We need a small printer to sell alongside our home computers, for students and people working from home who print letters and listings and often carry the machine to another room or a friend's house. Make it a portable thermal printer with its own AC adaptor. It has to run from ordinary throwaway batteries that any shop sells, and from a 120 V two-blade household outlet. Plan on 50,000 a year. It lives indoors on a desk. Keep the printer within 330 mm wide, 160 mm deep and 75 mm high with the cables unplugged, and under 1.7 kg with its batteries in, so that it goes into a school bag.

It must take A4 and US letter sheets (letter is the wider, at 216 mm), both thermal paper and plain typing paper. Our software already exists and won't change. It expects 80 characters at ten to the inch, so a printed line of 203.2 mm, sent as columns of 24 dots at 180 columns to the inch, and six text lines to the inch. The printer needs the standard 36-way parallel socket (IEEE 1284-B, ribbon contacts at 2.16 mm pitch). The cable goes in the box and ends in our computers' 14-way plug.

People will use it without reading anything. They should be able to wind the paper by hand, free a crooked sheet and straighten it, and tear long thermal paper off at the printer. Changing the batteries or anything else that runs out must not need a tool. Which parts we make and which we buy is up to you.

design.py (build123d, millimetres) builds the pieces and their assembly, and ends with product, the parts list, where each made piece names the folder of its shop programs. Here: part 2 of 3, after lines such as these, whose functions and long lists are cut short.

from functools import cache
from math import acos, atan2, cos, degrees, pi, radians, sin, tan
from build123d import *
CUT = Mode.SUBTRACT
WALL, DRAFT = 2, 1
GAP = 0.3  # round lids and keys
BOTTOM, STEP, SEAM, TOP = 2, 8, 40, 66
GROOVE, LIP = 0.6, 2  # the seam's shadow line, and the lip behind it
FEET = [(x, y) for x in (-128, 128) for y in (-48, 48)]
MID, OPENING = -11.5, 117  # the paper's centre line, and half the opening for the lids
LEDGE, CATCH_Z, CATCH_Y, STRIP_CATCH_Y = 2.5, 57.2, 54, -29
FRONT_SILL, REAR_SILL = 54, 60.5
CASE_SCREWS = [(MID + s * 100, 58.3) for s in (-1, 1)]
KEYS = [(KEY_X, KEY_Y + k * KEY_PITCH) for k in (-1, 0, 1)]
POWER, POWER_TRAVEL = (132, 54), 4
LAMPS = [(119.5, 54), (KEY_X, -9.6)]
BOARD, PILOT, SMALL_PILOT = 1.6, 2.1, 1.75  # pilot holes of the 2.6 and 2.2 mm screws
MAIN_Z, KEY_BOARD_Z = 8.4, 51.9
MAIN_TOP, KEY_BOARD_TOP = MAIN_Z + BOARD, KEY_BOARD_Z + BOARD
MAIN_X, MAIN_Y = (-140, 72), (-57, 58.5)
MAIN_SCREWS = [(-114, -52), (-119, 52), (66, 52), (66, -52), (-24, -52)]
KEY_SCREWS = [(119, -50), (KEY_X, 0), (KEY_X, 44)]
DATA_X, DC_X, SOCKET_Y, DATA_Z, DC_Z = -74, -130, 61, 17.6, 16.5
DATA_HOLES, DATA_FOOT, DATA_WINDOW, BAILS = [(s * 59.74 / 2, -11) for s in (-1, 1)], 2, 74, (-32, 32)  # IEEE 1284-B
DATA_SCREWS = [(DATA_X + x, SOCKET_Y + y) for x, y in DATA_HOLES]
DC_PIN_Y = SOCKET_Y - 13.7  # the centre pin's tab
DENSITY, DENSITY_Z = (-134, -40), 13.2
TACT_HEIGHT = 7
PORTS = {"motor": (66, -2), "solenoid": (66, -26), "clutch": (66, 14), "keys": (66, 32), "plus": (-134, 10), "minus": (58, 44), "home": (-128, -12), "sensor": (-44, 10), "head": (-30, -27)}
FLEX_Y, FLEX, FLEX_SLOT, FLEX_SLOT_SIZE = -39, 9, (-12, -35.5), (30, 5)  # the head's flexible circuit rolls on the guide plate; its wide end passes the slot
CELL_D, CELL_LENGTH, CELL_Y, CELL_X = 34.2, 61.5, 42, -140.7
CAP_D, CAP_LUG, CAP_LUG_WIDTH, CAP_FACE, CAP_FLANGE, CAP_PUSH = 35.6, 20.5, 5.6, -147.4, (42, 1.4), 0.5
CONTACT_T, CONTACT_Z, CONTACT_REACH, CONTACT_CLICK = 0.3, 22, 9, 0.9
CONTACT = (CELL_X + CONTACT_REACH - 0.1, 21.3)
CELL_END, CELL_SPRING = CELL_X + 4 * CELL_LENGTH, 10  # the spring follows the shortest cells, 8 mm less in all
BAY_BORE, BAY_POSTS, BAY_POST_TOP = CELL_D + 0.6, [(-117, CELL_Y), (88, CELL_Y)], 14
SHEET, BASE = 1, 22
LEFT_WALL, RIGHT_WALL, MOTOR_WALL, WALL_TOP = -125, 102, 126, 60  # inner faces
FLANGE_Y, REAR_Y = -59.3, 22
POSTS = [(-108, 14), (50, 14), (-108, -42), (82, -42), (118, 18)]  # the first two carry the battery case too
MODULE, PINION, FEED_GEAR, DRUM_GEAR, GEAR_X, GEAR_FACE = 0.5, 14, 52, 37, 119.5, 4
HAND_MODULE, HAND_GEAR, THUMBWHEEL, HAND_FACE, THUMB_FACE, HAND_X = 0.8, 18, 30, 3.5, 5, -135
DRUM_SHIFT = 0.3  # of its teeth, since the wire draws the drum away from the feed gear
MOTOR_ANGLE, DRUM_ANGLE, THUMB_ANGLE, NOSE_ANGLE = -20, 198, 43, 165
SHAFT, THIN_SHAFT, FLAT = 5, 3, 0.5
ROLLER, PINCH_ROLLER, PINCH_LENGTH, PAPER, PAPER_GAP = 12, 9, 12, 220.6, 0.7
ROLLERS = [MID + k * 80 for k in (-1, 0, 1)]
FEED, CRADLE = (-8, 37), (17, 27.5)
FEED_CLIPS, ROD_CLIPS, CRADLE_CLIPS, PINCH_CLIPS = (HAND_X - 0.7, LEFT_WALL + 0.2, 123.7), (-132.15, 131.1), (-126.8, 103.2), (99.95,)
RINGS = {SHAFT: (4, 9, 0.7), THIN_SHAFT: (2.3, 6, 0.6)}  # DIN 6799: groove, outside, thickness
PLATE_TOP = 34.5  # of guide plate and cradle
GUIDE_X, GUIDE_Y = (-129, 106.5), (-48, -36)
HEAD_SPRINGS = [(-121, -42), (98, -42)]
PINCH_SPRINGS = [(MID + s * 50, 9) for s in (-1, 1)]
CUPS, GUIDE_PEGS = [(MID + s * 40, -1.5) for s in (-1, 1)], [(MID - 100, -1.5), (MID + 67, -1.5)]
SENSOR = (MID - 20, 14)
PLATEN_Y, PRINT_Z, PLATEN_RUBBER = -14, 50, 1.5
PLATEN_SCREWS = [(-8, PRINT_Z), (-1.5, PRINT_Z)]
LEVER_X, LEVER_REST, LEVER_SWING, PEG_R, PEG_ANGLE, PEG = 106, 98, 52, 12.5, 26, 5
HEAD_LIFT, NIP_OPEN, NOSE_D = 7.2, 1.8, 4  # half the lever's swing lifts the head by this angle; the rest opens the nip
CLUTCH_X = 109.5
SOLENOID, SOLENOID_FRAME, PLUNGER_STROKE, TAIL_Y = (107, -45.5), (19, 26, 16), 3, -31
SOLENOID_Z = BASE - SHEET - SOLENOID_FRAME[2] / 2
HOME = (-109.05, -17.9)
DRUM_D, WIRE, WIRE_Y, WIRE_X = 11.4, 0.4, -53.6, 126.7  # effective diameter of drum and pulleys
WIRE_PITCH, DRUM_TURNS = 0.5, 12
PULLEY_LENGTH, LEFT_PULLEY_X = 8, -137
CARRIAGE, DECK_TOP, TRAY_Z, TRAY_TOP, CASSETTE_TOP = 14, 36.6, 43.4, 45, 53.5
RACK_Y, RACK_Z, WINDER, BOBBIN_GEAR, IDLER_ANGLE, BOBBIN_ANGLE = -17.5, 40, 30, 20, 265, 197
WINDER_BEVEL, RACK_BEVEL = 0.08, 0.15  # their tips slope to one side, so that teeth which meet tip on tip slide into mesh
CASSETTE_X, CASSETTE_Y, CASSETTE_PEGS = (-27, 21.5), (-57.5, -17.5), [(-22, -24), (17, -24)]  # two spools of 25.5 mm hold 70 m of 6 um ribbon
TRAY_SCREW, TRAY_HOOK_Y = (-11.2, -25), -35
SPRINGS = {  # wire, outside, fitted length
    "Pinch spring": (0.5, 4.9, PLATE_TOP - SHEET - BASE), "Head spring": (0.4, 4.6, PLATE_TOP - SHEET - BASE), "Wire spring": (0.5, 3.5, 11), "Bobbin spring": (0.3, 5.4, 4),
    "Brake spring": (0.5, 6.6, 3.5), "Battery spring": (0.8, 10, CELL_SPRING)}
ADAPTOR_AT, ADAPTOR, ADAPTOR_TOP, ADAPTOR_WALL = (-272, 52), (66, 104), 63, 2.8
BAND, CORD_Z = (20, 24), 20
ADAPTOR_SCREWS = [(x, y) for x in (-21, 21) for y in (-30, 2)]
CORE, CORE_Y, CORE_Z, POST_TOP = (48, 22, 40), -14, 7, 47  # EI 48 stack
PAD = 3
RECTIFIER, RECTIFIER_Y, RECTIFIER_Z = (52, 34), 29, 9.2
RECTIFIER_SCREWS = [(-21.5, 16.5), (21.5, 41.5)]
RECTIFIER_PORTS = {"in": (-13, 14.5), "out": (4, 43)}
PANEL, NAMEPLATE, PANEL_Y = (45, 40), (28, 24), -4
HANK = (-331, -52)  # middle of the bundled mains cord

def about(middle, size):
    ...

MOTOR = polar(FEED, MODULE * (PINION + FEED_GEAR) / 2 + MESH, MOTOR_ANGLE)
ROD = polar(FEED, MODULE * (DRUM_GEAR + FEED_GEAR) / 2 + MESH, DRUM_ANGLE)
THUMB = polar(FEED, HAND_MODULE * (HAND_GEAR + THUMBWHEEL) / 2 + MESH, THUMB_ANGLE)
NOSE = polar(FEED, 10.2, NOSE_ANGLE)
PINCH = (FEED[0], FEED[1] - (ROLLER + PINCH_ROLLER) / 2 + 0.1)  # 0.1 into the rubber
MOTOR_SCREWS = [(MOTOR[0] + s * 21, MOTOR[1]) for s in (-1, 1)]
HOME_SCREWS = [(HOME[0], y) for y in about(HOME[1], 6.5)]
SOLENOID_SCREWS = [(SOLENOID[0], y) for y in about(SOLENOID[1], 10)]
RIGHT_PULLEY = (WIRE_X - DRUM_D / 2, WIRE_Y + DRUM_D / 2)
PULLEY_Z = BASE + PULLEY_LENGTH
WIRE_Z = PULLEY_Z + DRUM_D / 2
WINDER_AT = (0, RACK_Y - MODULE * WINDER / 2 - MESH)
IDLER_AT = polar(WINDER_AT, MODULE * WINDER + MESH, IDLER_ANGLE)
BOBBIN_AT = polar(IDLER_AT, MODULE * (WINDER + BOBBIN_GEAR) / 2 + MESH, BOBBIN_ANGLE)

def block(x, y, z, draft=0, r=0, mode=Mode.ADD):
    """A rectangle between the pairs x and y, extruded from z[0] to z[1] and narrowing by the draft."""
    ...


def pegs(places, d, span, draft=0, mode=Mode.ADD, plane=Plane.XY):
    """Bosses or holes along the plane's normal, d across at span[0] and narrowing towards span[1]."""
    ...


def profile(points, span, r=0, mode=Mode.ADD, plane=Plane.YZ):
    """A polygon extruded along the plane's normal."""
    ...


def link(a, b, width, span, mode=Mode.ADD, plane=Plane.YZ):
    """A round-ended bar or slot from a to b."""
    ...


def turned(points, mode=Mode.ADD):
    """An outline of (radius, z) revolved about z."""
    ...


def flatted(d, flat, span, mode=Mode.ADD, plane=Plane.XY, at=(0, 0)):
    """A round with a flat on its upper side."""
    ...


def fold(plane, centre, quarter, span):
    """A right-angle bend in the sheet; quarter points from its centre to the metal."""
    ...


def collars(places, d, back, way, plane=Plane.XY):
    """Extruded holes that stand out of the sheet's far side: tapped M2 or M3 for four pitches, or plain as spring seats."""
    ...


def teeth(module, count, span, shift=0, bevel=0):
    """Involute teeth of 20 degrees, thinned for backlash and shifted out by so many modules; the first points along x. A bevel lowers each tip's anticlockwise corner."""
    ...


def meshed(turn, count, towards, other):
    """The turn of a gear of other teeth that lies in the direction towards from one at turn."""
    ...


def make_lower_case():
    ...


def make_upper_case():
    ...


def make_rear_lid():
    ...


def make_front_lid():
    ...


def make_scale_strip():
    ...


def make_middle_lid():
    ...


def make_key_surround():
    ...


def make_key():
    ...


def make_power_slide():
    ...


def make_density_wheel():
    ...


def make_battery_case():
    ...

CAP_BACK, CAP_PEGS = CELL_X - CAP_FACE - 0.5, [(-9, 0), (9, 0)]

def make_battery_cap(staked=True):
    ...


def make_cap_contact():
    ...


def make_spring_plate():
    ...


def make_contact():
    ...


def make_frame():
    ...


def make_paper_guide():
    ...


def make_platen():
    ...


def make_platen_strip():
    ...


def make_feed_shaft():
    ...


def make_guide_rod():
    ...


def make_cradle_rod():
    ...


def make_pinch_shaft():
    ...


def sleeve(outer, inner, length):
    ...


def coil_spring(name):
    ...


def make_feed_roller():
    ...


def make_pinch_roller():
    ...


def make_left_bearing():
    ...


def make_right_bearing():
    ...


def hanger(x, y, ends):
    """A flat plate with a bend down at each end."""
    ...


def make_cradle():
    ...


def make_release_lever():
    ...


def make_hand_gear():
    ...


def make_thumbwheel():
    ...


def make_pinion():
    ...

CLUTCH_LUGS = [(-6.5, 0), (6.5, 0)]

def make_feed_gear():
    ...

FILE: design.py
def make_drum():
    r, end = (DRUM_D - WIRE) / 2, ROD_CLIPS[1] - 0.1 - GEAR_X
    hub = GUIDE_X[1] + 2 * (SHEET + GAP) - GEAR_X
    groove = Solid.sweep(Face(Wire.make_circle(WIRE / 2 + 0.01, Plane((DRUM_D / 2 + 0.01, 0, 0), z_dir=(0, 1, 0)))), Edge.make_helix(WIRE_PITCH, WIRE_PITCH, DRUM_D / 2), is_frenet=True)
    with BuildPart() as drum:
        teeth(MODULE, DRUM_GEAR, (0, GEAR_FACE), DRUM_SHIFT)
        pegs([(0, 0)], 8.6, (0, hub), DRAFT)
        turned([(0, GEAR_FACE), (r + 0.15, GEAR_FACE), (r + 0.15, end - 1), (r + 1.6, end - 1), (r + 1.6, end), (0, end)])
        with Locations(*[(0, 0, GEAR_FACE + 0.25 + k * WIRE_PITCH) for k in range(DRUM_TURNS)]):  # one run winds into the groove where the other leaves it
            add(groove, mode=CUT)
        bore = SHAFT / 2 + 0.1
        turned([(0, hub), (bore + 0.1, hub), (bore, 0), (bore, 2 * GEAR_FACE - 1), (bore + 0.05, end), (0, end)], CUT)
        pegs([(0, r + 1.2)], 1.2, (0, GEAR_FACE), mode=CUT)  # one run is anchored through the gear, the other in a notch of the flange
        block(about(0, 1.2), (r + GAP, DRUM_D), (end - 1, end), mode=CUT)
    return drum.part


def make_pulley():
    r, z = (DRUM_D - WIRE) / 2, PULLEY_LENGTH - DRUM_D / 2
    with BuildPart() as pulley:
        turned([(2.1, 0), (3.6, 0), (3.7, z - 1.6), (r + 1, z - 1.6), (r + 1, z - 0.7), (r, z - 0.2), (r, z + 0.2), (r + 1, z + 0.7), (r + 1, z + 1.6), (3.7, z + 1.6), (3.6, PULLEY_LENGTH), (2.1, PULLEY_LENGTH)])
    return pulley.part


PIVOT_D, PIVOT_THREAD, PIVOT_HEAD = 4, 3.2, (7, 2.2)


def pivot_screw(shoulder):
    with BuildPart() as screw:  # M3; z = 0 seats on the frame
        r, top = PIVOT_HEAD[0] / 2, shoulder + PIVOT_HEAD[1]
        turned([(0, -PIVOT_THREAD), (1.5, -PIVOT_THREAD), (1.5, -0.6), (1.2, -0.6), (1.2, 0), (PIVOT_D / 2, 0), (PIVOT_D / 2, shoulder), (r, shoulder), (r, top - 0.5), (r - 0.5, top), (0, top)])
        block(about(0, 2 * r), about(0, 1), (top - 1, top), mode=CUT)
    return screw.part


def make_short_pivot():
    return pivot_screw(PULLEY_LENGTH + GAP)


def make_long_pivot():
    return pivot_screw(2 * PULLEY_LENGTH + GAP)


def make_guide_plate():
    start, (front, rear) = PLATE_TOP - 2 * SHEET, GUIDE_Y
    flange = (GUIDE_X[0] + 2.5, GUIDE_X[1] - 2.5)
    with BuildPart() as plate:  # it rocks on the guide rod; two springs under it press the head on
        ears = hanger(GUIDE_X, (front + 3.5, rear), (front + 3.5, rear))
        block(flange, (front + 2, front + 3.5), (PLATE_TOP - SHEET, PLATE_TOP))
        fold(Plane.YZ, (front + 2, start), (-1, 1), flange)
        block(flange, (front, front + SHEET), (start - 3, start))
        for ear in ears:
            profile([(front + 3.5, start), (front + 3.5, 29), (ROD[0], ROD[1] - 4.5), (ROD[0], start - 1.5), (rear, start - 1.5), (rear, start)], ear)
            pegs([ROD], 9, ear, plane=Plane.YZ)
        link(ROD, NOSE, NOSE_D - 1, ears[1])
        pegs([NOSE], NOSE_D, ears[1], plane=Plane.YZ)  # lifted by the release lever
        link((TAIL_Y + 2.5, ROD[1]), (TAIL_Y + 2.5, SOLENOID_Z - 2), 5, ears[1])
        pegs([ROD], SHAFT + 0.1, (ears[0][0], ears[1][1]), mode=CUT, plane=Plane.YZ)
        collars(HEAD_SPRINGS, 2.5, PLATE_TOP, -1)
    return plate.part


# Carriage. x = 0 is the column of dots.

def wire_eyes(mode=Mode.ADD):
    """Each run is threaded under a bridge, which keeps its end in the pocket as the carriage tilts."""
    for s in (-1, 1):
        block((s * 8.5, s * 12), about(WIRE_Y, 1.2), (WIRE_Z - 4, WIRE_Z + WIRE / 2 + 0.05), DRAFT / 2, mode=mode)


def make_carriage():
    (front, rear), under = GUIDE_Y, PLATE_TOP - 5.25
    with BuildPart() as carriage:  # it slides in grease
        block(about(0, 2 * CARRIAGE), (WIRE_Y + 2, -18.5), (PLATE_TOP, DECK_TOP))
        pegs([BOBBIN_AT], 8, (PLATE_TOP, DECK_TOP))
        block(about(0, 3 * CARRIAGE), about(FLEX_Y, FLEX + 0.8), (PLATE_TOP, PLATE_TOP + 0.5), mode=CUT)  # it bears on the plate's front edge only, and passes over the flexible circuit
        for x in ((-CARRIAGE, 3.5 - CARRIAGE), (CARRIAGE - 3.5, CARRIAGE)):
            profile([(ROD[0] - 4.7, PLATE_TOP), (ROD[0] - 4.6, ROD[1]), (ROD[0] + 4.6, ROD[1]), (ROD[0] + 4.7, PLATE_TOP)], x)
            pegs([ROD], 9.2, x, plane=Plane.YZ)
        profile([(ROD[0], PLATE_TOP), (ROD[0], 23.2), (-18.6, 23.2), (-18.5, PLATE_TOP)], (CARRIAGE - 3.5, CARRIAGE))  # strikes the home switch
        block(about(0, 2 * CARRIAGE - 6), (rear, 0), (BASE, PLATE_TOP), DRAFT / 2, mode=CUT)
        pegs([ROD], SHAFT + 0.2, about(0, 2 * CARRIAGE), mode=CUT, plane=Plane.YZ)
        profile([(front - 2.2, PLATE_TOP), (front - 2, under - 1.8), (front + 1.2, under - 1.8), (front + 1.2, under), (front - 0.3, under), (front - 0.4, PLATE_TOP)], about(0, 10))
        block(about(0, 10.4), (front - 0.4, front + 1.4), (PLATE_TOP, DECK_TOP), mode=CUT)
        block(about(0, 22), (WIRE_Y - 3.4, WIRE_Y + 3.2), (WIRE_Z - 3.2, WIRE_Z + 2), DRAFT / 2)  # pocket for the wire's ends and spring
        block(about(0, 18), about(WIRE_Y, 4), (WIRE_Z + 2, WIRE_Z - 1.8), DRAFT / 2, mode=CUT)
        wire_eyes(CUT)
        pegs([WINDER_AT, IDLER_AT], 7.5, (DECK_TOP, RACK_Z), DRAFT)
        pegs([WINDER_AT, IDLER_AT, TRAY_SCREW], 5.4, (DECK_TOP, TRAY_Z), DRAFT / 2)
        pegs([WINDER_AT, IDLER_AT, TRAY_SCREW], PILOT, (PLATE_TOP + 1.3, TRAY_Z), mode=CUT)
        pegs([(11, -47)], 3, (DECK_TOP, TRAY_Z), DRAFT)
        pegs([BOBBIN_AT], 4.2, (PLATE_TOP, DECK_TOP), mode=CUT)
    return carriage.part


def make_winder():
    with BuildPart() as gear:  # one rolls along the rack, and a second is the idler to the bobbin's gear
        teeth(MODULE, WINDER, (1, 3), bevel=WINDER_BEVEL)
        pegs([(0, 0)], 8, (1, 0))  # the hub sets the teeth high, where the lift swings them furthest from the rack
        pegs([(0, 0)], 5.65, (0, 3), mode=CUT)
    return gear.part


def make_bobbin_gear():
    with BuildPart() as gear:
        teeth(MODULE, BOBBIN_GEAR, (0, 4))
        pegs([(0, 0)], 4.2, (0, 4), mode=CUT)
    return gear.part


def make_bobbin(staked=True):
    with BuildPart() as bobbin:  # z = 0 runs on the carriage's deck
        pegs([(0, 0)], 11, (0, 1.4))
        pegs([(0, 0)], 4, (-1.5, 0))
        pegs([(0, 0)], 4, (1.4, 10.4), DRAFT / 2)
        flatted(3.4, 0.4, (10.4, 14.4 if staked else 15.6))
        if staked:
            pegs([(0, 0)], 4.6, (14.4, 15))
    return bobbin.part


def make_felt():
    return sleeve(11, 4.4, 1)


def splines(across, root, tip):
    """Six vanes that end in a point at tip, so that they find their way between their mates at any angle."""
    shoulder = tip + (1 if root > tip else -1)
    for angle in (0, 60, 120):
        profile([(-0.6, root), (0.6, root), (0.6, shoulder), (0, tip), (-0.6, shoulder)], about(0, across), plane=Plane.YZ.rotated((0, 0, angle)))


def make_bobbin_cap():
    with BuildPart() as cap:  # z = 0 bears on the spring; the splines drive the cassette
        pegs([(0, 0)], 8.4, (1, -3.2), DRAFT / 2)
        pegs([(0, 0)], 6.4, (-3.2, 0), DRAFT / 2, CUT)
        pegs([(0, 0)], 5.4, (1, 4))
        splines(7.6, 1, 4)
        flatted(3.55, 0.4, (0, 4), CUT)
    return cap.part

def make_tray():
    x = (CASSETTE_X[0] - 2, CASSETTE_X[1] + 2)
    hook = [(0.3, TRAY_TOP), (1.6, TRAY_TOP), (1.3, CASSETTE_TOP + 2.2), (0.4, CASSETTE_TOP + 2.2), (-0.6, CASSETTE_TOP + 0.9), (-0.6, CASSETTE_TOP + 0.6), (0.2, CASSETTE_TOP)]
    with BuildPart() as tray:
        for s, end in zip((-1, 1), CASSETTE_X):  # ramped hooks, which let go of the cassette at a pull
            profile([(z, end + s * u) for u, z in hook], about(TRAY_HOOK_Y, 6), plane=Plane.ZX)
        block(x, about(TRAY_HOOK_Y, 6), (TRAY_TOP, TOP), DRAFT, mode=Mode.INTERSECT)
        block(x, (-52, -19), (TRAY_Z, TRAY_TOP), r=1.5)
        for s, end in zip((-1, 1), CASSETTE_X):
            block((end - s * 1.2, end + s * 0.3), about(TRAY_HOOK_Y, 6.4), (TRAY_Z, TRAY_TOP), mode=CUT)
        pegs([WINDER_AT, TRAY_SCREW], 2.8, (TRAY_Z, TRAY_TOP), mode=CUT)
        pegs([BOBBIN_AT], 8.7, (TRAY_Z, TRAY_TOP), mode=CUT)
        pegs(CASSETTE_PEGS, 3, (TRAY_TOP, TRAY_TOP + 2))
        block((8.5, 10.5), (-19 - FLEX - 1, -19), (TRAY_Z, TRAY_TOP), mode=CUT)  # the flexible circuit goes down here
        block((-6.4, 6.4), (-21.5, -19), (TRAY_TOP, TRAY_TOP + 1))  # squares the head
        block((-5.1, 5.1), (-21.5, -19), (TRAY_TOP, TRAY_TOP + 1), mode=CUT)
    return tray.part


# Boards, bare

def make_main_board():
    with BuildPart() as board:
        block(MAIN_X, MAIN_Y, (0, BOARD), r=3)
        pegs([*POSTS[:3], BAY_POSTS[0]], 11, (0, BOARD), mode=CUT)
        pegs(DATA_SCREWS, 2.8, (0, BOARD), mode=CUT)
        pegs(MAIN_SCREWS, 2.4, (0, BOARD), mode=CUT)
        for a, b in (((-1, 0), (1, 0)), ((-1, 6), (1, 6)), ((-4.7, 2), (-4.7, 4))):  # plated slots for the DC socket's tabs
            link(*[(DC_X + u, DC_PIN_Y + v) for u, v in (a, b)], 1, (0, BOARD), CUT, Plane.XY)
    return board.part


KEY_BOARD_OUTLINE = [(115, -58), (142, -58), (142, 60), (115, 60), (115, 47), (124.5, 47), (124.5, -42), (115, -42)]


def make_key_board():
    with BuildPart() as board:
        profile(KEY_BOARD_OUTLINE, (0, BOARD), 1, plane=Plane.XY)
        pegs(KEY_SCREWS, 2.8, (0, BOARD), mode=CUT)
    return board.part


def make_rectifier_board():
    with BuildPart() as board:
        block(about(0, RECTIFIER[0]), about(RECTIFIER_Y, RECTIFIER[1]), (0, BOARD), r=1)
        pegs(RECTIFIER_SCREWS, 2.8, (0, BOARD), mode=CUT)
    return board.part


# Adaptor

NECKS = ((-1, 14), (1, 7))  # end of the adaptor, and width of the cord's neck there


def adaptor_block(inset, z, draft=0, mode=Mode.ADD):
    block(about(0, ADAPTOR[0] - 2 * inset), about(0, ADAPTOR[1] - 2 * inset), z, draft, 5.5 - inset, mode)


def make_adaptor_base():
    wall, lip = ADAPTOR_WALL, BAND[1] + LIP
    with BuildPart() as base:
        adaptor_block(0, (BAND[0], 0), 7)
        fillet(base.edges().group_by(Axis.Z)[0], 2)
        adaptor_block(1.4, (BAND[0], lip), DRAFT / 2)
        adaptor_block(wall, (BAND[0], lip), -DRAFT / 2, CUT)
        adaptor_block(wall, (BAND[0], wall), 7, CUT)
        pegs(ADAPTOR_SCREWS, 9.6, (wall, POST_TOP), DRAFT / 2)
        pegs(ADAPTOR_SCREWS, 6.4, (0, POST_TOP - WALL), DRAFT / 2, CUT)
        pegs(ADAPTOR_SCREWS, 2.9, (POST_TOP - WALL, POST_TOP), mode=CUT)
        for x in about(0, CORE[0] - 6):  # ribs under the transformer
            block(about(x, 1.5), about(CORE_Y, CORE[1] + 2), (wall, CORE_Z), DRAFT / 2)
        pegs(RECTIFIER_SCREWS, 6, (wall, RECTIFIER_Z), DRAFT)
        pegs(RECTIFIER_SCREWS, PILOT, (RECTIFIER_Z, wall - 0.6), mode=CUT)
        for end, neck in NECKS:
            block(about(0, neck), about(end * ADAPTOR[1] / 2, 8), (CORD_Z - 4, lip), -DRAFT / 2, mode=CUT)
    return base.part


def adaptor_hood(inset, top):
    with BuildPart() as hood:
        for z, (w, d) in ((BAND[1], ADAPTOR), (top, (ADAPTOR[0] - 4, ADAPTOR[1] - 8))):
            with BuildSketch(Plane.XY.offset(z)):
                RectangleRounded(w - 2 * inset, d - 2 * inset, 5.5 - inset)
        loft()
        fillet(hood.edges().group_by(Axis.Z)[-1], 3.5 - inset)
    return hood.part


def make_adaptor_cover():
    ceiling = ADAPTOR_TOP - ADAPTOR_WALL
    with BuildPart() as cover:
        add(adaptor_hood(0, ADAPTOR_TOP))
        add(adaptor_hood(ADAPTOR_WALL, ceiling), mode=CUT)
        adaptor_block(1.3, (BAND[1], BAND[1] + LIP + 0.2), mode=CUT)
        block(about(0, PANEL[0]), about(PANEL_Y, PANEL[1]), (ADAPTOR_TOP - 0.5, ADAPTOR_TOP), r=1, mode=CUT)
        pegs(ADAPTOR_SCREWS, 6.2, (ceiling, POST_TOP), DRAFT)
        pegs(ADAPTOR_SCREWS, PILOT, (POST_TOP, ceiling - 1), mode=CUT)
        for x in about(0, CORE[0] - 10):  # ribs that squeeze the transformer's pad by a fifth
            block(about(x, 1.6), about(CORE_Y, CORE[1] - 4), (ceiling, CORE_Z + CORE[2] + 0.8 * PAD), DRAFT / 2)
    return cover.part


def make_transformer_pad():
    with BuildPart() as pad:
        block(about(0, CORE[0] - 2), about(0, CORE[1] - 2), (0, PAD), r=1)
    return pad.part


def make_nameplate():
    with BuildPart() as plate:
        block(about(0, NAMEPLATE[0]), about(0, NAMEPLATE[1]), (0, 0.5), r=1)
    return plate.part


# Bought parts

def screw(d, length, head, high):
    with BuildPart() as part:
        turned([(0, -length), (d * 0.35, -length), (d / 2, d * 0.2 - length), (d / 2, 0), (head / 2, 0), (head / 2, high * 0.5), (head * 0.32, high), (0, high)])
    return part.part


def e_ring(groove, outer, thick):
    with BuildPart() as ring:
        add(sleeve(outer, groove, thick))
        block((0, outer), about(0, 0.85 * groove), (0, thick), mode=CUT)
    return ring.part


def round_part(*outline):
    with BuildPart() as part:
        turned([(0, outline[0][1]), *outline, (0, outline[-1][1])])
    return part.part


def make_motor():
    with BuildPart() as motor:  # 35 mm can, ears 42 apart
        pegs([(0, 0)], 35, (0, 14.5))
        link((-21, 0), (21, 0), 7, (0, 0.8), plane=Plane.XY)
        pegs([(0, 0)], 10, (-1, 15.5))
        pegs([(0, 0)], 2.05, (-1, 14), mode=CUT)
        pegs([(-21, 0), (21, 0)], 2.4, (0, 0.8), mode=CUT)
    return motor.part


def make_motor_shaft():
    with BuildPart() as part:
        pegs([(0, 0)], 2, (GEAR_X - MOTOR_WALL - SHEET - 0.5, 13.9))
        block((-1, 1), (0.7, 1), (-10, -2), mode=CUT)
    return part.part


def make_clutch_coil():
    with BuildPart() as coil:
        add(sleeve(18, 7.1, 7))
        block(about(0, 4), (BASE - 2 - FEED[1], -8), (0, 1.2))  # tab in the frame's slot
    return coil.part


def make_clutch_rotor():
    with BuildPart() as rotor:
        turned([(0, -0.3), (3.5, -0.3), (3.5, 7.1), (8.5, 7.1), (8.5, 8.5), (3.5, 8.5), (3.5, 14.1), (0, 14.1)])
        flatted(SHAFT + 0.04, FLAT, (-0.3, 14.1), CUT)
    return rotor.part


def make_clutch_armature():
    with BuildPart() as armature:
        add(sleeve(17, 7.2, 1.3))
        pegs(CLUTCH_LUGS, 2, (1.3, 3.3))
    return armature.part


def make_solenoid():
    wide, long, high = SOLENOID_FRAME
    with BuildPart() as solenoid:
        block(about(0, wide), about(0, long), (0, -high))
        pegs([(0, -5), (0, 5)], 2, (0, -2.6), mode=CUT)
        pegs([(-high / 2, 0)], 6.1, (-long / 2, 5), mode=CUT, plane=Plane.ZX)
        pegs([(-high / 2, 0)], 3.1, (5, long / 2), mode=CUT, plane=Plane.ZX)
    return solenoid.part


def make_plunger():
    _, long, high = SOLENOID_FRAME
    with BuildPart() as plunger:  # at rest it stands 0.4 off the guide plate's tail
        pegs([(-high / 2, 0)], 6, (-long / 2 - 2, 5 - PLUNGER_STROKE), plane=Plane.ZX)
        pegs([(-high / 2, 0)], 3, (0, TAIL_Y - SOLENOID[1] - 0.4), plane=Plane.ZX)
    return plunger.part


def make_edge_strip():
    with BuildPart() as strip:  # it lines the flexible circuit's slot
        for grow, z in ((0, (-SHEET, 0)), (2, (0, 0.6)), (2, (-SHEET, -SHEET - 0.6))):
            block(*[about(0, size + grow) for size in FLEX_SLOT_SIZE], z, r=2 + grow / 2)
        block(*[about(0, size - 1.2) for size in FLEX_SLOT_SIZE], (-2, 1), r=1.4, mode=CUT)
    return strip.part


def make_home_switch():
    with BuildPart() as switch:
        block((-1.5, 5), about(0, 12.8), (0, 5.8))
        for y in (-5.08, 0, 5.08):
            block((-5, -1.5), about(y, 0.5), (2.3, 3.5))
        pegs([(0, -3.25), (0, 3.25)], 2.05, (0, 5.8), mode=CUT)
        pegs([(-1.5, 2.9)], 1.7, (2.8, 5), mode=CUT, plane=Plane.YZ)
    return switch.part


def make_sensor():
    with BuildPart() as sensor:
        block((-3, 11), about(0, 6), (-1, 0))
        profile([(-2, 0), (2, 0), (2, 9), (-2, 5)], about(0, 4))
        pegs([(8, 0)], 2.4, (-1, 0), mode=CUT)
    return sensor.part


def make_head():
    with BuildPart() as head:  # alumina chip on its aluminium bracket, drawn 0.1 into the rubber; a slope of 20 degrees leads the sheet in
        profile([(-28.5, TRAY_TOP), (PLATEN_Y - 1.05, TRAY_TOP), (PLATEN_Y + 0.1, PRINT_Z - 1.8), (PLATEN_Y + 0.1, PRINT_Z + 2),
                 (PLATEN_Y - 1.2, PRINT_Z + 3), (PLATEN_Y - 2.7, PRINT_Z + 3), (PLATEN_Y - 2.7, TRAY_TOP + 1.5), (-28.5, TRAY_TOP + 1.5)], about(0, 10))
        pegs([WINDER_AT], 2.8, (TRAY_TOP, PRINT_Z), mode=CUT)
    return head.part


def make_thermistor():
    with BuildPart() as thermistor:  # in the corner of the head's bracket, behind the dots; wired through the flexible circuit
        block(about(0, 3), (PLATEN_Y - 4.7, PLATEN_Y - 2.7), (TRAY_TOP + 1.5, TRAY_TOP + 2.5))
    return thermistor.part


def make_cassette():
    with BuildPart() as cassette:
        block(CASSETTE_X, CASSETTE_Y, (TRAY_TOP, CASSETTE_TOP), r=3)
        block(about(0, 21), (-29, -17), (TRAY_TOP, CASSETTE_TOP), mode=CUT)
        pegs([BOBBIN_AT], 11.2, (TRAY_TOP, CASSETTE_TOP - 1), mode=CUT)
        pegs([TRAY_SCREW], 6, (TRAY_TOP, TRAY_TOP + 2.5), mode=CUT)
        pegs(CASSETTE_PEGS, 3.1, (TRAY_TOP, TRAY_TOP + 2.5), mode=CUT)
    return cassette.part


def make_cassette_hub():
    with BuildPart() as hub:
        turned([(0, 5.4), (5.5, 5.4), (5.5, 1.1), (4.9, 1.1), (4.1, 1.9), (4.1, 4.9), (0, 4.9)])
        splines(9, 4.9, 1.6)
        turned([(0, 1.1), (3.5, 1.1), (2.9, 2.4), (2.9, 4.9), (0, 4.9)], CUT)
    return hub.part


def make_tact_switch():
    with BuildPart() as switch:
        block(about(0, 6), about(0, 6), (0, 3.5))
        pegs([(0, 0)], 3.6, (2.2, 3.5), mode=CUT)
    return switch.part


def make_slide_switch():
    with BuildPart() as switch:
        block(about(0, 12.7), about(0, 6.9), (0, 8))
        block(about(0, 4.2 + POWER_TRAVEL), about(0, 3.2), (7, 8), mode=CUT)
    return switch.part


def make_switch_lever():
    with BuildPart() as lever:
        block(about(0, 4), about(0, 3), (7.05, 12))
    return lever.part


def make_pot():
    with BuildPart() as pot:
        block(about(0, 10), about(0, 11), (0, 3))
        pegs([(0, 0)], 4.6, (0.5, 3), mode=CUT)
    return pot.part


def make_pot_shaft():
    with BuildPart() as part:
        pegs([(0, 0)], 4.5, (0.6, DENSITY_Z - MAIN_TOP))
        flatted(4, FLAT, (DENSITY_Z - MAIN_TOP, DENSITY_Z - MAIN_TOP + 1.7))
        pegs([(0, 0)], 2, (1.2, 6), mode=CUT)
    return part.part


def make_dc_socket():
    with BuildPart() as socket:  # takes a 5.5 x 2.1 barrel plug
        block(about(0, 9), (-3.5, 0), (0, 11))
        block(about(0, 9), (-14.5, 0), (0, 10.3))
        pegs([(DC_Z - MAIN_TOP, 0)], 5.5, (0, -9.5), mode=CUT, plane=Plane.ZX)
    return socket.part


def d_shell(width, high, span, mode=Mode.ADD):
    """The keyed mouth of an IEEE 1284-B style ribbon connector, along y."""
    profile([(high / 2, -width / 2), (high / 2, width / 2), (-high / 2, width / 2 - 2), (-high / 2, 2 - width / 2)], span, 1.5, mode, Plane.ZX)


def make_data_socket():
    low = MAIN_TOP - DATA_Z
    with BuildPart() as socket:  # 36 contacts at 2.16 mm
        block(about(0, 69), (-6.5, -4.5), (low, 7.6))
        block(about(0, 46), (-16, -6.5), (low, 3))
        block(about(0, 67), (-15, -6.5), (low, low + DATA_FOOT))  # feet, screwed through the board to the case
        pegs(DATA_HOLES, 2.8, (low, low + DATA_FOOT), mode=CUT)
        d_shell(46, 10, (-4.5, 0))
        d_shell(43, 7, (-6.2, 0), CUT)
        for x in BAILS:
            block(about(x, 4), (-4.5, -1), about(0, 4.6))
            pegs([(x, -2.7)], 1.5, about(0, 4.6), mode=CUT)
    return socket.part


def make_bail():
    with BuildPart() as bail:  # a wire loop that swings in the socket's eye; its shoulders snap behind the plug's ear
        for wire, mode in ((1, Mode.ADD), (0, CUT)):
            block(about(0, 1), (-2.2 - wire, 2 + wire), about(0, 4.6 + 2 * wire), mode=mode)
            block(about(0, 1), (0, 13 + wire), about(0, 1.6 + 2 * wire), mode=mode)
    return bail.part


def plug_hood(width, front):
    """The mouth of a data plug points to -y; its hood has a ribbed grip."""
    block(about(0, width), (front, 30), (-7.5, 7.5), r=3)
    block(about(0, width / 2), (13, 26), (7, 7.5), r=1, mode=CUT)
    for y in (16, 19.5, 23):
        block(about(0, width / 2 - 3), about(y, 1.2), (7, 7.5))
    pegs([(0, 0)], 10, (30, 40), 5, plane=Plane.ZX)


def make_printer_plug():
    with BuildPart() as plug:
        plug_hood(50, 2)
        block(about(0, 67), (0.5, 2), about(0, 4.4))  # ears for the bails
        d_shell(46, 10, (0, 2))
        d_shell(43, 7.06, (-6, 0))
    return plug.part


def make_computer_plug():
    with BuildPart() as plug:
        plug_hood(28, 8)
        link((0, -17), (0, 17), 9, (6.5, 8), plane=Plane.ZX)
        d_shell(25, 10, (0, 6.5))
        d_shell(22, 7, (0, 5), CUT)
        pegs([(0, -17), (0, 17)], 4, (3, 14), plane=Plane.ZX)
    return plug.part


def relief(neck, length):
    with BuildPart() as bush:  # moulded on the cord; y = 0 is the outside of the wall, and the cord leaves to -y
        block(about(0, neck - 0.1), (-0.1, 3.6), (-4, 4))
        block(about(0, neck + 4), (3.6, 6), (-6, 3.8))
        block(about(0, neck + 6), (-3, -0.1), (-5.5, 5.5), r=0.8)
        for k in range(5):
            block(about(0, neck + 3 - neck * k / 7), about(-3 - length * (k + 0.65) / 5, length / 7), about(0, 9 - 0.7 * k), r=0.4)
        block(about(0, neck * 0.45), (-3 - length, -3), about(0, 4))
    return bush.part


def make_mains_plug():
    with BuildPart() as plug:  # NEMA 1-15P; the blades point to +y
        profile([(-11.5, 0), (11.5, 0), (11.5, -8), (6.5, -20), (-6.5, -20), (-11.5, -8)], (0, 14), 2.5, plane=Plane.XY)
        fillet(plug.edges().group_by(Axis.Z)[0] + plug.edges().group_by(Axis.Z)[-1], 2)
        profile([(-6, -6), (6, -6), (3, -16), (-3, -16)], (13.4, 14), 1, CUT, Plane.XY)  # thumb grip
        for y in (-8.5, -11, -13.5):
            block(about(0, 5), about(y, 1), (13.4, 14))
        block(about(0, 7), (-32, -19), about(7, 5))
        for k in range(3):
            block(about(0, 11 - k), about(-23 - 3.5 * k, 2), about(7, 9 - k))
    return plug.part


def make_blades():
    with BuildPart() as blades:
        for x in about(0, 12.7):
            block(about(x, 1.5), (0, 13.5), about(7, 6.35))
            pegs([(13.5, 7)], 6.35, about(x, 1.5), plane=Plane.YZ)
        pegs([(11.7, 7)], 3.2, (-8, 8), mode=CUT, plane=Plane.YZ)
    return blades.part


def make_transformer():
    with BuildPart() as transformer:
        block(about(0, CORE[0]), about(0, CORE[1]), (0, CORE[2]))
        block(about(0, 32), about(0, CORE[1] + 20), about(CORE[2] / 2, 24), r=2)
    return transformer.part


def along_x(x, axis, turn=0):
    """Lays a piece's z along +x on an axis (y, z)."""
    return Location(Plane((x, *axis), (0, 1, 0), (1, 0, 0))) * Rot(Z=turn)


def against_x(x, axis):
    return along_x(x, axis) * Rot(Y=180)


if __name__ == "__main__":
    here, carriage, adaptor, flip = Location(), Pos(MID, 0, 0), Pos(*ADAPTOR_AT, 0), Rot(X=180)
    small_tapping, tapping = screw(2.2, 6, 4.2, 1.8), screw(2.6, 8, 4.9, 2.1)
    m3, m2, long_m2 = screw(3, 4, 5.6, 2.4), screw(2, 3, 4, 1.6), screw(2, 8, 4, 1.6)
    ring, small_ring, wire_spring = e_ring(*RINGS[SHAFT]), e_ring(*RINGS[THIN_SHAFT]), SPRINGS["Wire spring"][2]
    key, pulley, short_pivot = make_key(), make_pulley(), make_short_pivot()
    cell = round_part((4.7, 0), (4.7, 1.5), (CELL_D / 2, 1.5), (CELL_D / 2, CELL_LENGTH))
    lamp = round_part((1.9, 0), (1.9, 8.3), (1.5, 8.3), (1.5, 11.6), (0.8, 12.5))
    button = round_part((1.75, 2.7), (1.75, TACT_HEIGHT))
    feed_turn = meshed(0, PINION, MOTOR_ANGLE + 180, FEED_GEAR)
    thumb_x, brake_x = LEFT_WALL - SHEET - PULLEY_LENGTH, (HAND_X + HAND_FACE, LEFT_WALL - SHEET - 2)
    left_pulley = Location(Plane((LEFT_PULLEY_X, FLANGE_Y, PULLEY_Z), (1, 0, 0), (0, 1, 0)))
    idler_turn = meshed(90, WINDER, IDLER_ANGLE, WINDER)
    bobbin = carriage * Pos(*BOBBIN_AT, DECK_TOP) * Rot(Z=meshed(idler_turn, WINDER, BOBBIN_ANGLE, BOBBIN_GEAR))
    power = Pos(POWER[0] - POWER_TRAVEL / 2, POWER[1], KEY_BOARD_TOP)
    mains_plug = Pos(-381, 5, 0) * Rot(Z=-12)

    assembly = Compound(children=[
        here * make_lower_case(),  # Lower case-1
        here * make_upper_case(),  # Upper case-1
        here * make_rear_lid(),  # Rear lid-1
        here * make_middle_lid(),  # Middle lid-1
        here * make_front_lid(),  # Front lid-1
        here * make_scale_strip(),  # Scale strip-1
        *[Pos(*p, BOTTOM) * round_part((5, -2), (6, 0)) for p in FEET],  # Foot
        *[Pos(*p, REAR_SILL) * tapping for p in CASE_SCREWS],  # Case screw
        here * make_key_surround(),  # Key surround-1
        *[Pos(*p, KEY_BOARD_TOP + TACT_HEIGHT) * key for p in KEYS[:2]],  # Feed key
        Pos(*KEYS[2], KEY_BOARD_TOP + TACT_HEIGHT) * key,  # Online key-1
        power * Pos(Z=12) * make_power_slide(),  # Power slide-1
        Pos(Z=KEY_BOARD_Z) * make_key_board(),  # Key board-1
        *[Pos(*p, KEY_BOARD_Z) * flip * tapping for p in KEY_SCREWS],  # Key board screw
        *[Pos(*p, KEY_BOARD_TOP) * make_tact_switch() for p in KEYS],  # Tact switch
        *[Pos(*p, KEY_BOARD_TOP) * button for p in KEYS],  # Tact button
        Pos(*POWER, KEY_BOARD_TOP) * make_slide_switch(),  # Power switch-1
        power * make_switch_lever(),  # Switch lever-1
        *[Pos(*p, KEY_BOARD_TOP) * lamp for p in LAMPS],  # Lamp
        Pos(Z=MAIN_Z) * make_main_board(),  # Main board-1
        *[Pos(*p, MAIN_TOP) * small_tapping for p in MAIN_SCREWS],  # Main board screw
        Pos(DC_X, SOCKET_Y, MAIN_TOP) * make_dc_socket(),  # DC socket-1
        Pos(DATA_X, SOCKET_Y, DATA_Z) * make_data_socket(),  # Data socket-1
        *[Pos(*p, MAIN_TOP + DATA_FOOT) * tapping for p in DATA_SCREWS],  # Socket screw
        *[Pos(DATA_X + x, SOCKET_Y, DATA_Z) * make_bail() for x in BAILS],  # Socket bail
        Pos(*DENSITY, MAIN_TOP) * make_pot(),  # Density pot-1
        Pos(*DENSITY, MAIN_TOP) * make_pot_shaft(),  # Pot shaft-1
        Pos(*DENSITY, DENSITY_Z) * make_density_wheel(),  # Density wheel-1

        Pos(*DENSITY, DENSITY_Z + 3) * screw(2, 4, 4, 1.6),  # Wheel screw-1
        here * make_battery_case(),  # Battery case-1

        *[Pos(*p, BAY_POST_TOP - WALL) * flip * tapping for p in BAY_POSTS],  # Bay screw
        along_x(CAP_FACE, (CELL_Y, SEAM)) * make_battery_cap(),  # Battery cap-1
        along_x(CAP_FACE + CAP_BACK, (CELL_Y, SEAM)) * make_cap_contact(),  # Cap contact-1
        Pos(*CONTACT, CONTACT_Z) * make_contact(),  # Battery contact-1
        Pos(*CONTACT, CONTACT_Z + CONTACT_T) * screw(2.6, 6, 4.9, 2.1),  # Contact screw-1
        along_x(CELL_END, (CELL_Y, SEAM)) * coil_spring("Battery spring"),  # Battery spring-1
        along_x(CELL_END + CELL_SPRING, (CELL_Y, SEAM)) * make_spring_plate(),  # Spring plate-1
        against_x(CELL_END + CELL_SPRING, (CELL_Y, SEAM)) * tapping,  # Plate screw-1
        *[along_x(CELL_X + k * CELL_LENGTH, (CELL_Y, SEAM)) * cell for k in range(4)],  # Cell
        here * make_frame(),  # Frame-1
        *[Pos(*p, BASE - SHEET - 2 * WALL) * flip * screw(3, 6, 5.6, 2.4) for p in POSTS],  # Frame screw
        Pos(*FLEX_SLOT, BASE) * make_edge_strip(),  # Edge strip-1
        here * make_paper_guide(),  # Paper guide-1
        *[Pos(*p, BASE + 1.6) * m3 for p in CUPS],  # Guide screw
        Pos(*SENSOR, 41) * make_sensor(),  # Paper sensor-1
        Pos(SENSOR[0] + 8, SENSOR[1], 40) * flip * small_tapping,  # Sensor screw-1
        here * make_platen(),  # Platen-1
        Pos(MID, PLATEN_Y, PRINT_Z) * Rot(X=-90) * make_platen_strip(),  # Platen strip-1
        *[place * tapping for p in PLATEN_SCREWS for place in (against_x(LEFT_WALL - SHEET, p), along_x(RIGHT_WALL + SHEET, p))],  # Platen screw
        along_x(0, FEED) * make_feed_shaft(),  # Feed shaft-1
        *[along_x(x - 7, FEED) * make_feed_roller() for x in ROLLERS],  # Feed roller
        *[along_x(x, FEED, turn) * ring for x, turn in zip(FEED_CLIPS, (90, 90, 0))],  # Feed ring
        against_x(LEFT_WALL - SHEET, FEED) * make_left_bearing(),  # Left bearing-1
        along_x(RIGHT_WALL + SHEET, FEED) * make_right_bearing(),  # Right bearing-1
        along_x(brake_x[1], FEED) * sleeve(10, 5.3, 1),  # Brake washer-1
        along_x(brake_x[0], FEED) * coil_spring("Brake spring"),  # Brake spring-1
        along_x(HAND_X, FEED) * make_hand_gear(),  # Hand gear-1
        along_x(thumb_x, THUMB, meshed(0, HAND_GEAR, THUMB_ANGLE, THUMBWHEEL)) * make_thumbwheel(),  # Thumbwheel-1
        against_x(LEFT_WALL - SHEET, THUMB) * short_pivot,  # Short pivot-1
        here * make_cradle(),  # Cradle-1
        along_x(0, CRADLE) * make_cradle_rod(),  # Cradle rod-1
        *[along_x(x, CRADLE, 180) * small_ring for x in CRADLE_CLIPS],  # Cradle ring
        along_x(0, PINCH) * make_pinch_shaft(),  # Pinch shaft-1
        along_x(PINCH_CLIPS[0], PINCH, -90) * small_ring,  # Pinch ring-1
        *[along_x(x - PINCH_LENGTH / 2, PINCH) * make_pinch_roller() for x in ROLLERS],  # Pinch roller
        *[Pos(*p, BASE) * coil_spring("Pinch spring") for p in PINCH_SPRINGS],  # Pinch spring
        along_x(LEVER_X, FEED) * make_release_lever(),  # Release lever-1
        along_x(CLUTCH_X, FEED) * make_clutch_coil(),  # Clutch coil-1
        along_x(CLUTCH_X, FEED) * make_clutch_rotor(),  # Clutch rotor-1
        along_x(GEAR_X - 1.3, FEED, feed_turn) * make_clutch_armature(),  # Clutch armature-1
        along_x(GEAR_X, FEED, feed_turn) * make_feed_gear(),  # Feed gear-1
        along_x(MOTOR_WALL + SHEET, MOTOR) * make_motor(),  # Motor-1
        along_x(MOTOR_WALL + SHEET, MOTOR) * make_motor_shaft(),  # Motor shaft-1
        along_x(GEAR_X - 0.5, MOTOR) * make_pinion(),  # Pinion-1
        *[along_x(MOTOR_WALL + SHEET + 0.8, p) * m2 for p in MOTOR_SCREWS],  # Motor screw
        along_x(GEAR_X, ROD, meshed(feed_turn, FEED_GEAR, DRUM_ANGLE, DRUM_GEAR)) * make_drum(),  # Drum-1
        Pos(*RIGHT_PULLEY, BASE) * pulley,  # Pulley-1
        Pos(*RIGHT_PULLEY, BASE + 2 * PULLEY_LENGTH + GAP / 2) * flip * pulley,  # Pulley-2
        left_pulley * Pos(Z=PULLEY_LENGTH + GAP / 2) * flip * pulley,  # Pulley-3
        Pos(*RIGHT_PULLEY, BASE) * make_long_pivot(),  # Long pivot-1
        left_pulley * short_pivot,  # Short pivot-2
        along_x(0, ROD) * make_guide_rod(),  # Guide rod-1
        *[along_x(x, ROD, -90) * ring for x in ROD_CLIPS],  # Rod ring
        here * make_guide_plate(),  # Guide plate-1
        *[Pos(*p, BASE) * coil_spring("Head spring") for p in HEAD_SPRINGS],  # Head spring
        Pos(*SOLENOID, BASE - SHEET) * make_solenoid(),  # Solenoid-1
        Pos(*SOLENOID, BASE - SHEET) * make_plunger(),  # Plunger-1
        *[Pos(*p, BASE) * m2 for p in SOLENOID_SCREWS],  # Solenoid screw
        Pos(*HOME, BASE) * make_home_switch(),  # Home switch-1
        along_x(HOME[0], (HOME[1] - 1.5, BASE + 2.9)) * round_part((0.8, 3.8), (0.8, 5.9)),  # Home button-1
        *[Pos(*p, BASE + 5.8) * long_m2 for p in HOME_SCREWS],  # Home screw
        carriage * make_carriage(),  # Carriage-1
        along_x(MID + 9 - wire_spring, (WIRE_Y, WIRE_Z)) * coil_spring("Wire spring"),  # Wire spring-1
        *[along_x(MID + x, (WIRE_Y, WIRE_Z)) * sleeve(3.5, WIRE, 2) for x in (7 - wire_spring, -9)],  # Wire ferrule
        *[carriage * Pos(*p, RACK_Z) * Rot(Z=turn) * make_winder() for p, turn in ((WINDER_AT, 90), (IDLER_AT, idler_turn))],  # Winder
        bobbin * make_bobbin(),  # Bobbin-1
        bobbin * Pos(Z=1.4) * make_felt(),  # Felt-1
        bobbin * Pos(Z=2.4) * make_bobbin_gear(),  # Bobbin gear-1
        bobbin * Pos(Z=6.4) * coil_spring("Bobbin spring"),  # Bobbin spring-1
        bobbin * Pos(Z=10.4) * make_bobbin_cap(),  # Bobbin cap-1
        carriage * make_tray(),  # Tray-1
        carriage * make_head(),  # Print head-1
        carriage * make_thermistor(),  # Thermistor-1
        carriage * Pos(*WINDER_AT, TRAY_TOP + 1.5) * screw(2.6, 10, 4.9, 2.1),  # Head screw-1
        carriage * Pos(*TRAY_SCREW, TRAY_TOP) * tapping,  # Tray screw-1
        carriage * make_cassette(),  # Ribbon cassette-1
        bobbin * Pos(Z=10.4) * Rot(Z=25) * make_cassette_hub(),  # Cassette hub-1
        adaptor * make_adaptor_base(),  # Adaptor base-1
        adaptor * make_adaptor_cover(),  # Adaptor cover-1
        adaptor * Pos(0, PANEL_Y, ADAPTOR_TOP - 0.5) * make_nameplate(),  # Nameplate-1
        *[adaptor * Pos(*p, POST_TOP - WALL) * flip * tapping for p in ADAPTOR_SCREWS],  # Adaptor screw
        adaptor * Pos(0, CORE_Y, CORE_Z) * make_transformer(),  # Transformer-1
        adaptor * Pos(0, CORE_Y, CORE_Z + CORE[2]) * make_transformer_pad(),  # Transformer pad-1
        adaptor * Pos(Z=RECTIFIER_Z) * make_rectifier_board(),  # Rectifier board-1
        *[adaptor * Pos(*p, RECTIFIER_Z + BOARD) * tapping for p in RECTIFIER_SCREWS],  # Rectifier screw
        adaptor * Pos(0, -ADAPTOR[1] / 2, CORD_Z) * relief(NECKS[0][1], 16),  # Mains relief-1
        adaptor * Pos(0, ADAPTOR[1] / 2, CORD_Z) * Rot(Z=180) * relief(NECKS[1][1], 10),  # DC relief-1
        Pos(*HANK, 10) * Rot(Z=-8) * against_x(2, (0, 0)) * sleeve(20, 18, 4),  # Cord tie-1
        mains_plug * make_mains_plug(),  # Mains plug-1
        mains_plug * make_blades(),  # Plug blades-1
        Pos(DC_X, SOCKET_Y, DC_Z) * Rot(X=-90) * round_part((2.75, -9), (2.75, 0.5), (4.7, 0.5), (4.7, 20), (2.5, 30)),  # DC plug-1
        Pos(DATA_X, SOCKET_Y, DATA_Z) * make_printer_plug(),  # Printer plug-1
        Pos(33, 178, 7.5) * Rot(Z=36) * make_computer_plug(),  # Computer plug-1
    ])

    def made(material, finish, *names, **more):
        return {name: {"folder": name.lower().replace(" ", "_"), "material": material, "finish": finish, **more} for name in names}

    def bought(what, *names, **more):
        return {name: {"bought": what, **more} for name in names}

    def unit(what, material, finish, **grams):
        return {name.replace("_", " "): {"bought": what, "material": material, "finish": finish, "grams": g} for name, g in grams.items()}

    def thread(d, start, end, male=False):
        return {"male": male, "d": d, "pitch": {2: 0.4, 3: 0.5}[d], "from": start, "to": end}

    def copies(name, count):
        return [f"{name}-{k + 1}" for k in range(count)]

    def hinge(name, on, axis, way=1, **more):
        return {"name": name, "type": "hinge", "on": on, "moves": name, "at": [0, *axis], "axis": [way, 0, 0], **more}

    def upright(name, on, at, **more):
        return {"name": name, "type": "hinge", "on": on, "moves": name, "at": at, "axis": [0, 0, 1], **more}

    def slide(name, on, at, axis, span, **more):
        return {"name": name, "type": "slide", "on": on, "moves": name, "at": at, "axis": axis, "range": span, **more}

    def put(way, travel, *names):
        return {"put": [n for name in names for n in ([name] if isinstance(name, str) else name)], "from": way, "travel": travel}

    def cable(d, finish, *points):
        """Through points (x, y, z) or (x, y, z, body), in the direction from each one's last to its next."""
        spots = [Vector(p[:3]) for p in points]
        ways = [(spots[min(k + 1, len(spots) - 1)] - spots[max(k - 1, 0)]).normalized() for k in range(len(spots))]
        return {"d": d, "finish": finish, "through": [[p[3] if len(p) > 3 else "case", list(p[:3]), list(w)] for p, w in zip(points, ways)]}

    def cores(count, *points, across=(0, 1, 0)):
        """A lead of several cores side by side."""
        return [cable(0.9, ("red", "black", "yellow", "blue")[k % 4], *[tuple(Vector(p) + Vector(*across) * (k - (count - 1) / 2)) for p in points]) for k in range(count)]

    def coil(centre, turn, a, b, start, loops, shrink, rise, z, waist=0):
        """Points on the loops of a cord that lies wound up, an eighth of a turn apart; a waist draws them in at the middle."""
        place, steps = Pos(*centre, z) * Rot(Z=turn), [(k / 8, radians(start - 45 * k)) for k in range(int(8 * loops) + 1)]
        return [tuple((place * Pos((a - shrink * n) * cos(t), (b - shrink * n) * sin(t) * (1 - waist * sin(t) ** 4), rise * n)).position) for n, t in steps]

    def port(name):
        return (*PORTS[name], MAIN_TOP + 1)

    def wired(name, dx):
        return tuple(Vector(ax + dx, ay, RECTIFIER_Z + BOARD) + Vector(RECTIFIER_PORTS[name]))

    UP, DOWN, LEFT, RIGHT, FRONT, REAR = [0, 0, 1], [0, 0, -1], [-1, 0, 0], [1, 0, 0], [0, -1, 0], [0, 1, 0]
    LIGHT, DARK, WHITE, BLACK = "#d9d8d2 plastic", "#2c2c2e plastic", "white plastic", "black plastic"
    ax, ay = ADAPTOR_AT
    low_wire = PULLEY_Z - DRUM_D / 2
    pivot_threads = [thread(3, [0, 0, -PIVOT_THREAD], [0, 0, -0.6], True)]
    solenoid_name = "latching push solenoid 4.5 V, 3 ohm, release coil 10 ohm, frame 26 x 19 x 16, 3.6 N at 2 mm and 6 N held without current"  # pulses of 50 ms, while the motor is off
    legs = {f"{side} {name}": (s, of, y) for side, s in (("left", -1), ("right", 1)) for name, of, y in (("leg", "Front lid-1", -CATCH_Y), ("catch", "Scale strip-1", STRIP_CATCH_Y))}
    line = 25.4 / 6 * 360 / (pi * ROLLER)  # turn of the feed rollers for one line
    key_names = ["Feed key-1", "Feed key-2", "Online key-1"]

    product = {
        "name": "Portable thermal printer with AC adaptor",
        "yearly": 50000,
        "pieces": {
            **made("ABS", LIGHT, "Lower case", "Upper case", "Rear lid", "Middle lid", "Front lid"),
            **made("ABS", "#77777a plastic", "Power slide"),
            **made("PC", "#1c1a1a plastic", "Scale strip"),
            **made("ABS", DARK, "Key surround", "Density wheel", "Battery case"),
            **made("ABS", LIGHT, "Battery cap", set=True),
            **made("ABS", WHITE, "Feed key", folder="key"),
            **made("ABS", "#55555a plastic", "Online key", folder="key"),
            **made("ABS V0", LIGHT, "Adaptor base", "Adaptor cover"),
            **made("PET", WHITE, "Nameplate"),
            **made("FR4", "green", "Main board", "Key board", "Rectifier board"),
            **made("brass C260", "nickel", "Cap contact", "Spring plate"),
            **made("phosphor bronze", "nickel", "Battery contact", flexible=True),
            **made("galvanised steel DX51D", "zinc steel", "Cradle", "Guide plate"),
            **made("galvanised steel DX51D", "zinc steel", "Frame", threads=[
                *[thread(3, [*p, BASE - SHEET], [*p, BASE + 1]) for p in POSTS], *[thread(3, [*p, BASE], [*p, BASE - 2]) for p in (*CUPS, RIGHT_PULLEY)],
                *[thread(2, [*p, BASE], [*p, BASE - 1.6]) for p in HOME_SCREWS], *[thread(2, [MOTOR_WALL + SHEET, *p], [MOTOR_WALL - 0.6, *p]) for p in MOTOR_SCREWS],
                thread(3, [LEFT_WALL - SHEET, *THUMB], [LEFT_WALL + 1, *THUMB]), thread(3, [LEFT_PULLEY_X, FLANGE_Y, PULLEY_Z], [LEFT_PULLEY_X, FLANGE_Y - 2, PULLEY_Z])]),
            **made("PBT-GF30", BLACK, "Paper guide"),
            **made("aluminium 6063-T6", "aluminium", "Platen"),
            **made("rubber NBR", "black rubber", "Platen strip"),
            **made("rubber EPDM", "black rubber", "Feed roller", "Transformer pad"),
            **made("felt", "white", "Felt"),
            **made("free-cutting steel 11SMnPb30", "nickel", "Feed shaft", "Guide rod", "Cradle rod", "Pinch shaft"),
            **made("cold-heading steel C10C", "zinc steel", "Short pivot", "Long pivot", threads=pivot_threads),
            **made("acetal (POM)", WHITE, "Pinch roller", "Left bearing", "Right bearing", "Hand gear", "Pinion", "Drum", "Pulley", "Bobbin gear"),
            **made("PA6", WHITE, "Bobbin", set=True),
            **made("PA6", WHITE, "Feed gear", "Winder", "Bobbin cap"),
            **made("PA6", BLACK, "Thumbwheel"),
            **made("acetal (POM)", BLACK, "Release lever", "Tray", "Carriage"),
            **made("spring steel", "steel", *[name for name in SPRINGS if name != "Battery spring"]),
            **made("spring steel", "nickel", "Battery spring"),
            **bought("FOOT 12x2", "Foot"),
            **bought("TAPPING 2.2x6", "Main board screw", "Sensor screw"), **bought("TAPPING 2.6x6", "Contact screw"), **bought("TAPPING 2.6x10", "Head screw"),
            **bought("TAPPING 2.6x8", "Case screw", "Key board screw", "Plate screw", "Platen screw", "Tray screw", "Adaptor screw", "Rectifier screw", "Socket screw", "Bay screw"),
            **bought("ISO7045 M3x6", "Frame screw"), **bought("ISO7045 M3x4", "Guide screw"), **bought("ISO7045 M2x3", "Motor screw", "Solenoid screw"),
            **bought("ISO7045 M2x8", "Home screw"), **bought("ISO7045 M2x4", "Wheel screw"),
            **bought("DIN6799 4", "Feed ring", "Rod ring"), **bought("DIN6799 2.3", "Cradle ring", "Pinch ring"), **bought("ISO7089 M5", "Brake washer"),
            **unit("grommet strip for 1 mm sheet, cut to length", "rubber", "black rubber", Edge_strip=0.3),
            **unit("D cell IEC R20, 1.5 V", "steel", "dark grey paint", Cell=95),
            **unit("key switch for boards, 6 mm square, 7 high, 1.6 N", "PA6", BLACK, Tact_switch=0.25, Tact_button=0.05),
            **unit("slide switch SPDT, 12.7 x 6.9, 4 mm travel, lever 4, 3 A", "steel", "zinc steel", Power_switch=1.5, Switch_lever=0.3),
            **unit("LED 3 mm red on a spacer", "PC", "red plastic", Lamp=0.2),
            **unit("switched DC jack 5.5 x 2.1 for boards, 2.5 A", "PBT", BLACK, DC_socket=1.6),
            **unit("36-way ribbon data socket, right angle, for boards", "PBT", BLACK, Data_socket=14),
            **unit("wire bail latch of a 36-way socket", "stainless steel", "steel", Socket_bail=0.3),
            **unit("thumbwheel potentiometer 10k", "steel", "zinc steel", Density_pot=1),
            **bought("thumbwheel potentiometer 10k", "Pot shaft", material="brass", finish="brass", grams=0.4, threads=[thread(2, [0, 0, 1.2], [0, 0, 4.9])]),
            **unit("tin-can stepper motor 35 mm, 6 V, 10 ohm, 7.5 deg, shaft knurled and flatted", "steel", "zinc steel", Motor=76, Motor_shaft=0.6),
            **unit("electromagnetic clutch 18 mm, 6 V, 8 ohm", "steel", "zinc steel", Clutch_coil=9, Clutch_rotor=4, Clutch_armature=2),
            **bought(solenoid_name, "Solenoid", material="steel", finish="zinc steel", grams=36, threads=[thread(2, [0, y, 0], [0, y, -2.6]) for y in (-5, 5)]),
            **unit(solenoid_name, "steel", "steel", Plunger=4.5),
            **unit("subminiature microswitch 12.8 x 6.5 x 5.8, 1 A 125 V", "PBT", BLACK, Home_switch=0.5, Home_button=0.01),
            **unit("reflective optical sensor 5 V", "PC", BLACK, Paper_sensor=0.5),
            **unit("24-dot thermal print head, 76 ohm a dot, with thermistor and flexible circuit", "aluminium", "aluminium", Print_head=2),
            **unit("24-dot thermal print head, 76 ohm a dot, with thermistor and flexible circuit", "PBT", BLACK, Thermistor=0.02),
            **unit("thermal ribbon cassette", "PS", DARK, Ribbon_cassette=11, Cassette_hub=0.3),
            **unit("crimp ferrule for 0.4 mm wire rope", "brass", "brass", Wire_ferrule=0.1),
            **unit("transformer EI 48, 120 V to 6 V, 12 VA, with thermal fuse", "steel", "steel", Transformer=330),
            **unit("mains cord SPT-1 18/2 with moulded bend relief", "PVC", BLACK, Mains_relief=4),
            **unit("NEMA mains plug 1-15P, moulded on its cord", "PVC", BLACK, Mains_plug=8),
            **unit("NEMA mains plug 1-15P, moulded on its cord", "brass", "brass", Plug_blades=3),

            **unit("twist tie", "PP", WHITE, Cord_tie=0.3),
            **unit("DC cord with moulded bend relief", "PVC", BLACK, DC_relief=2),

            **unit("DC barrel plug 5.5 x 2.1, moulded on its cord", "PVC", BLACK, DC_plug=4),
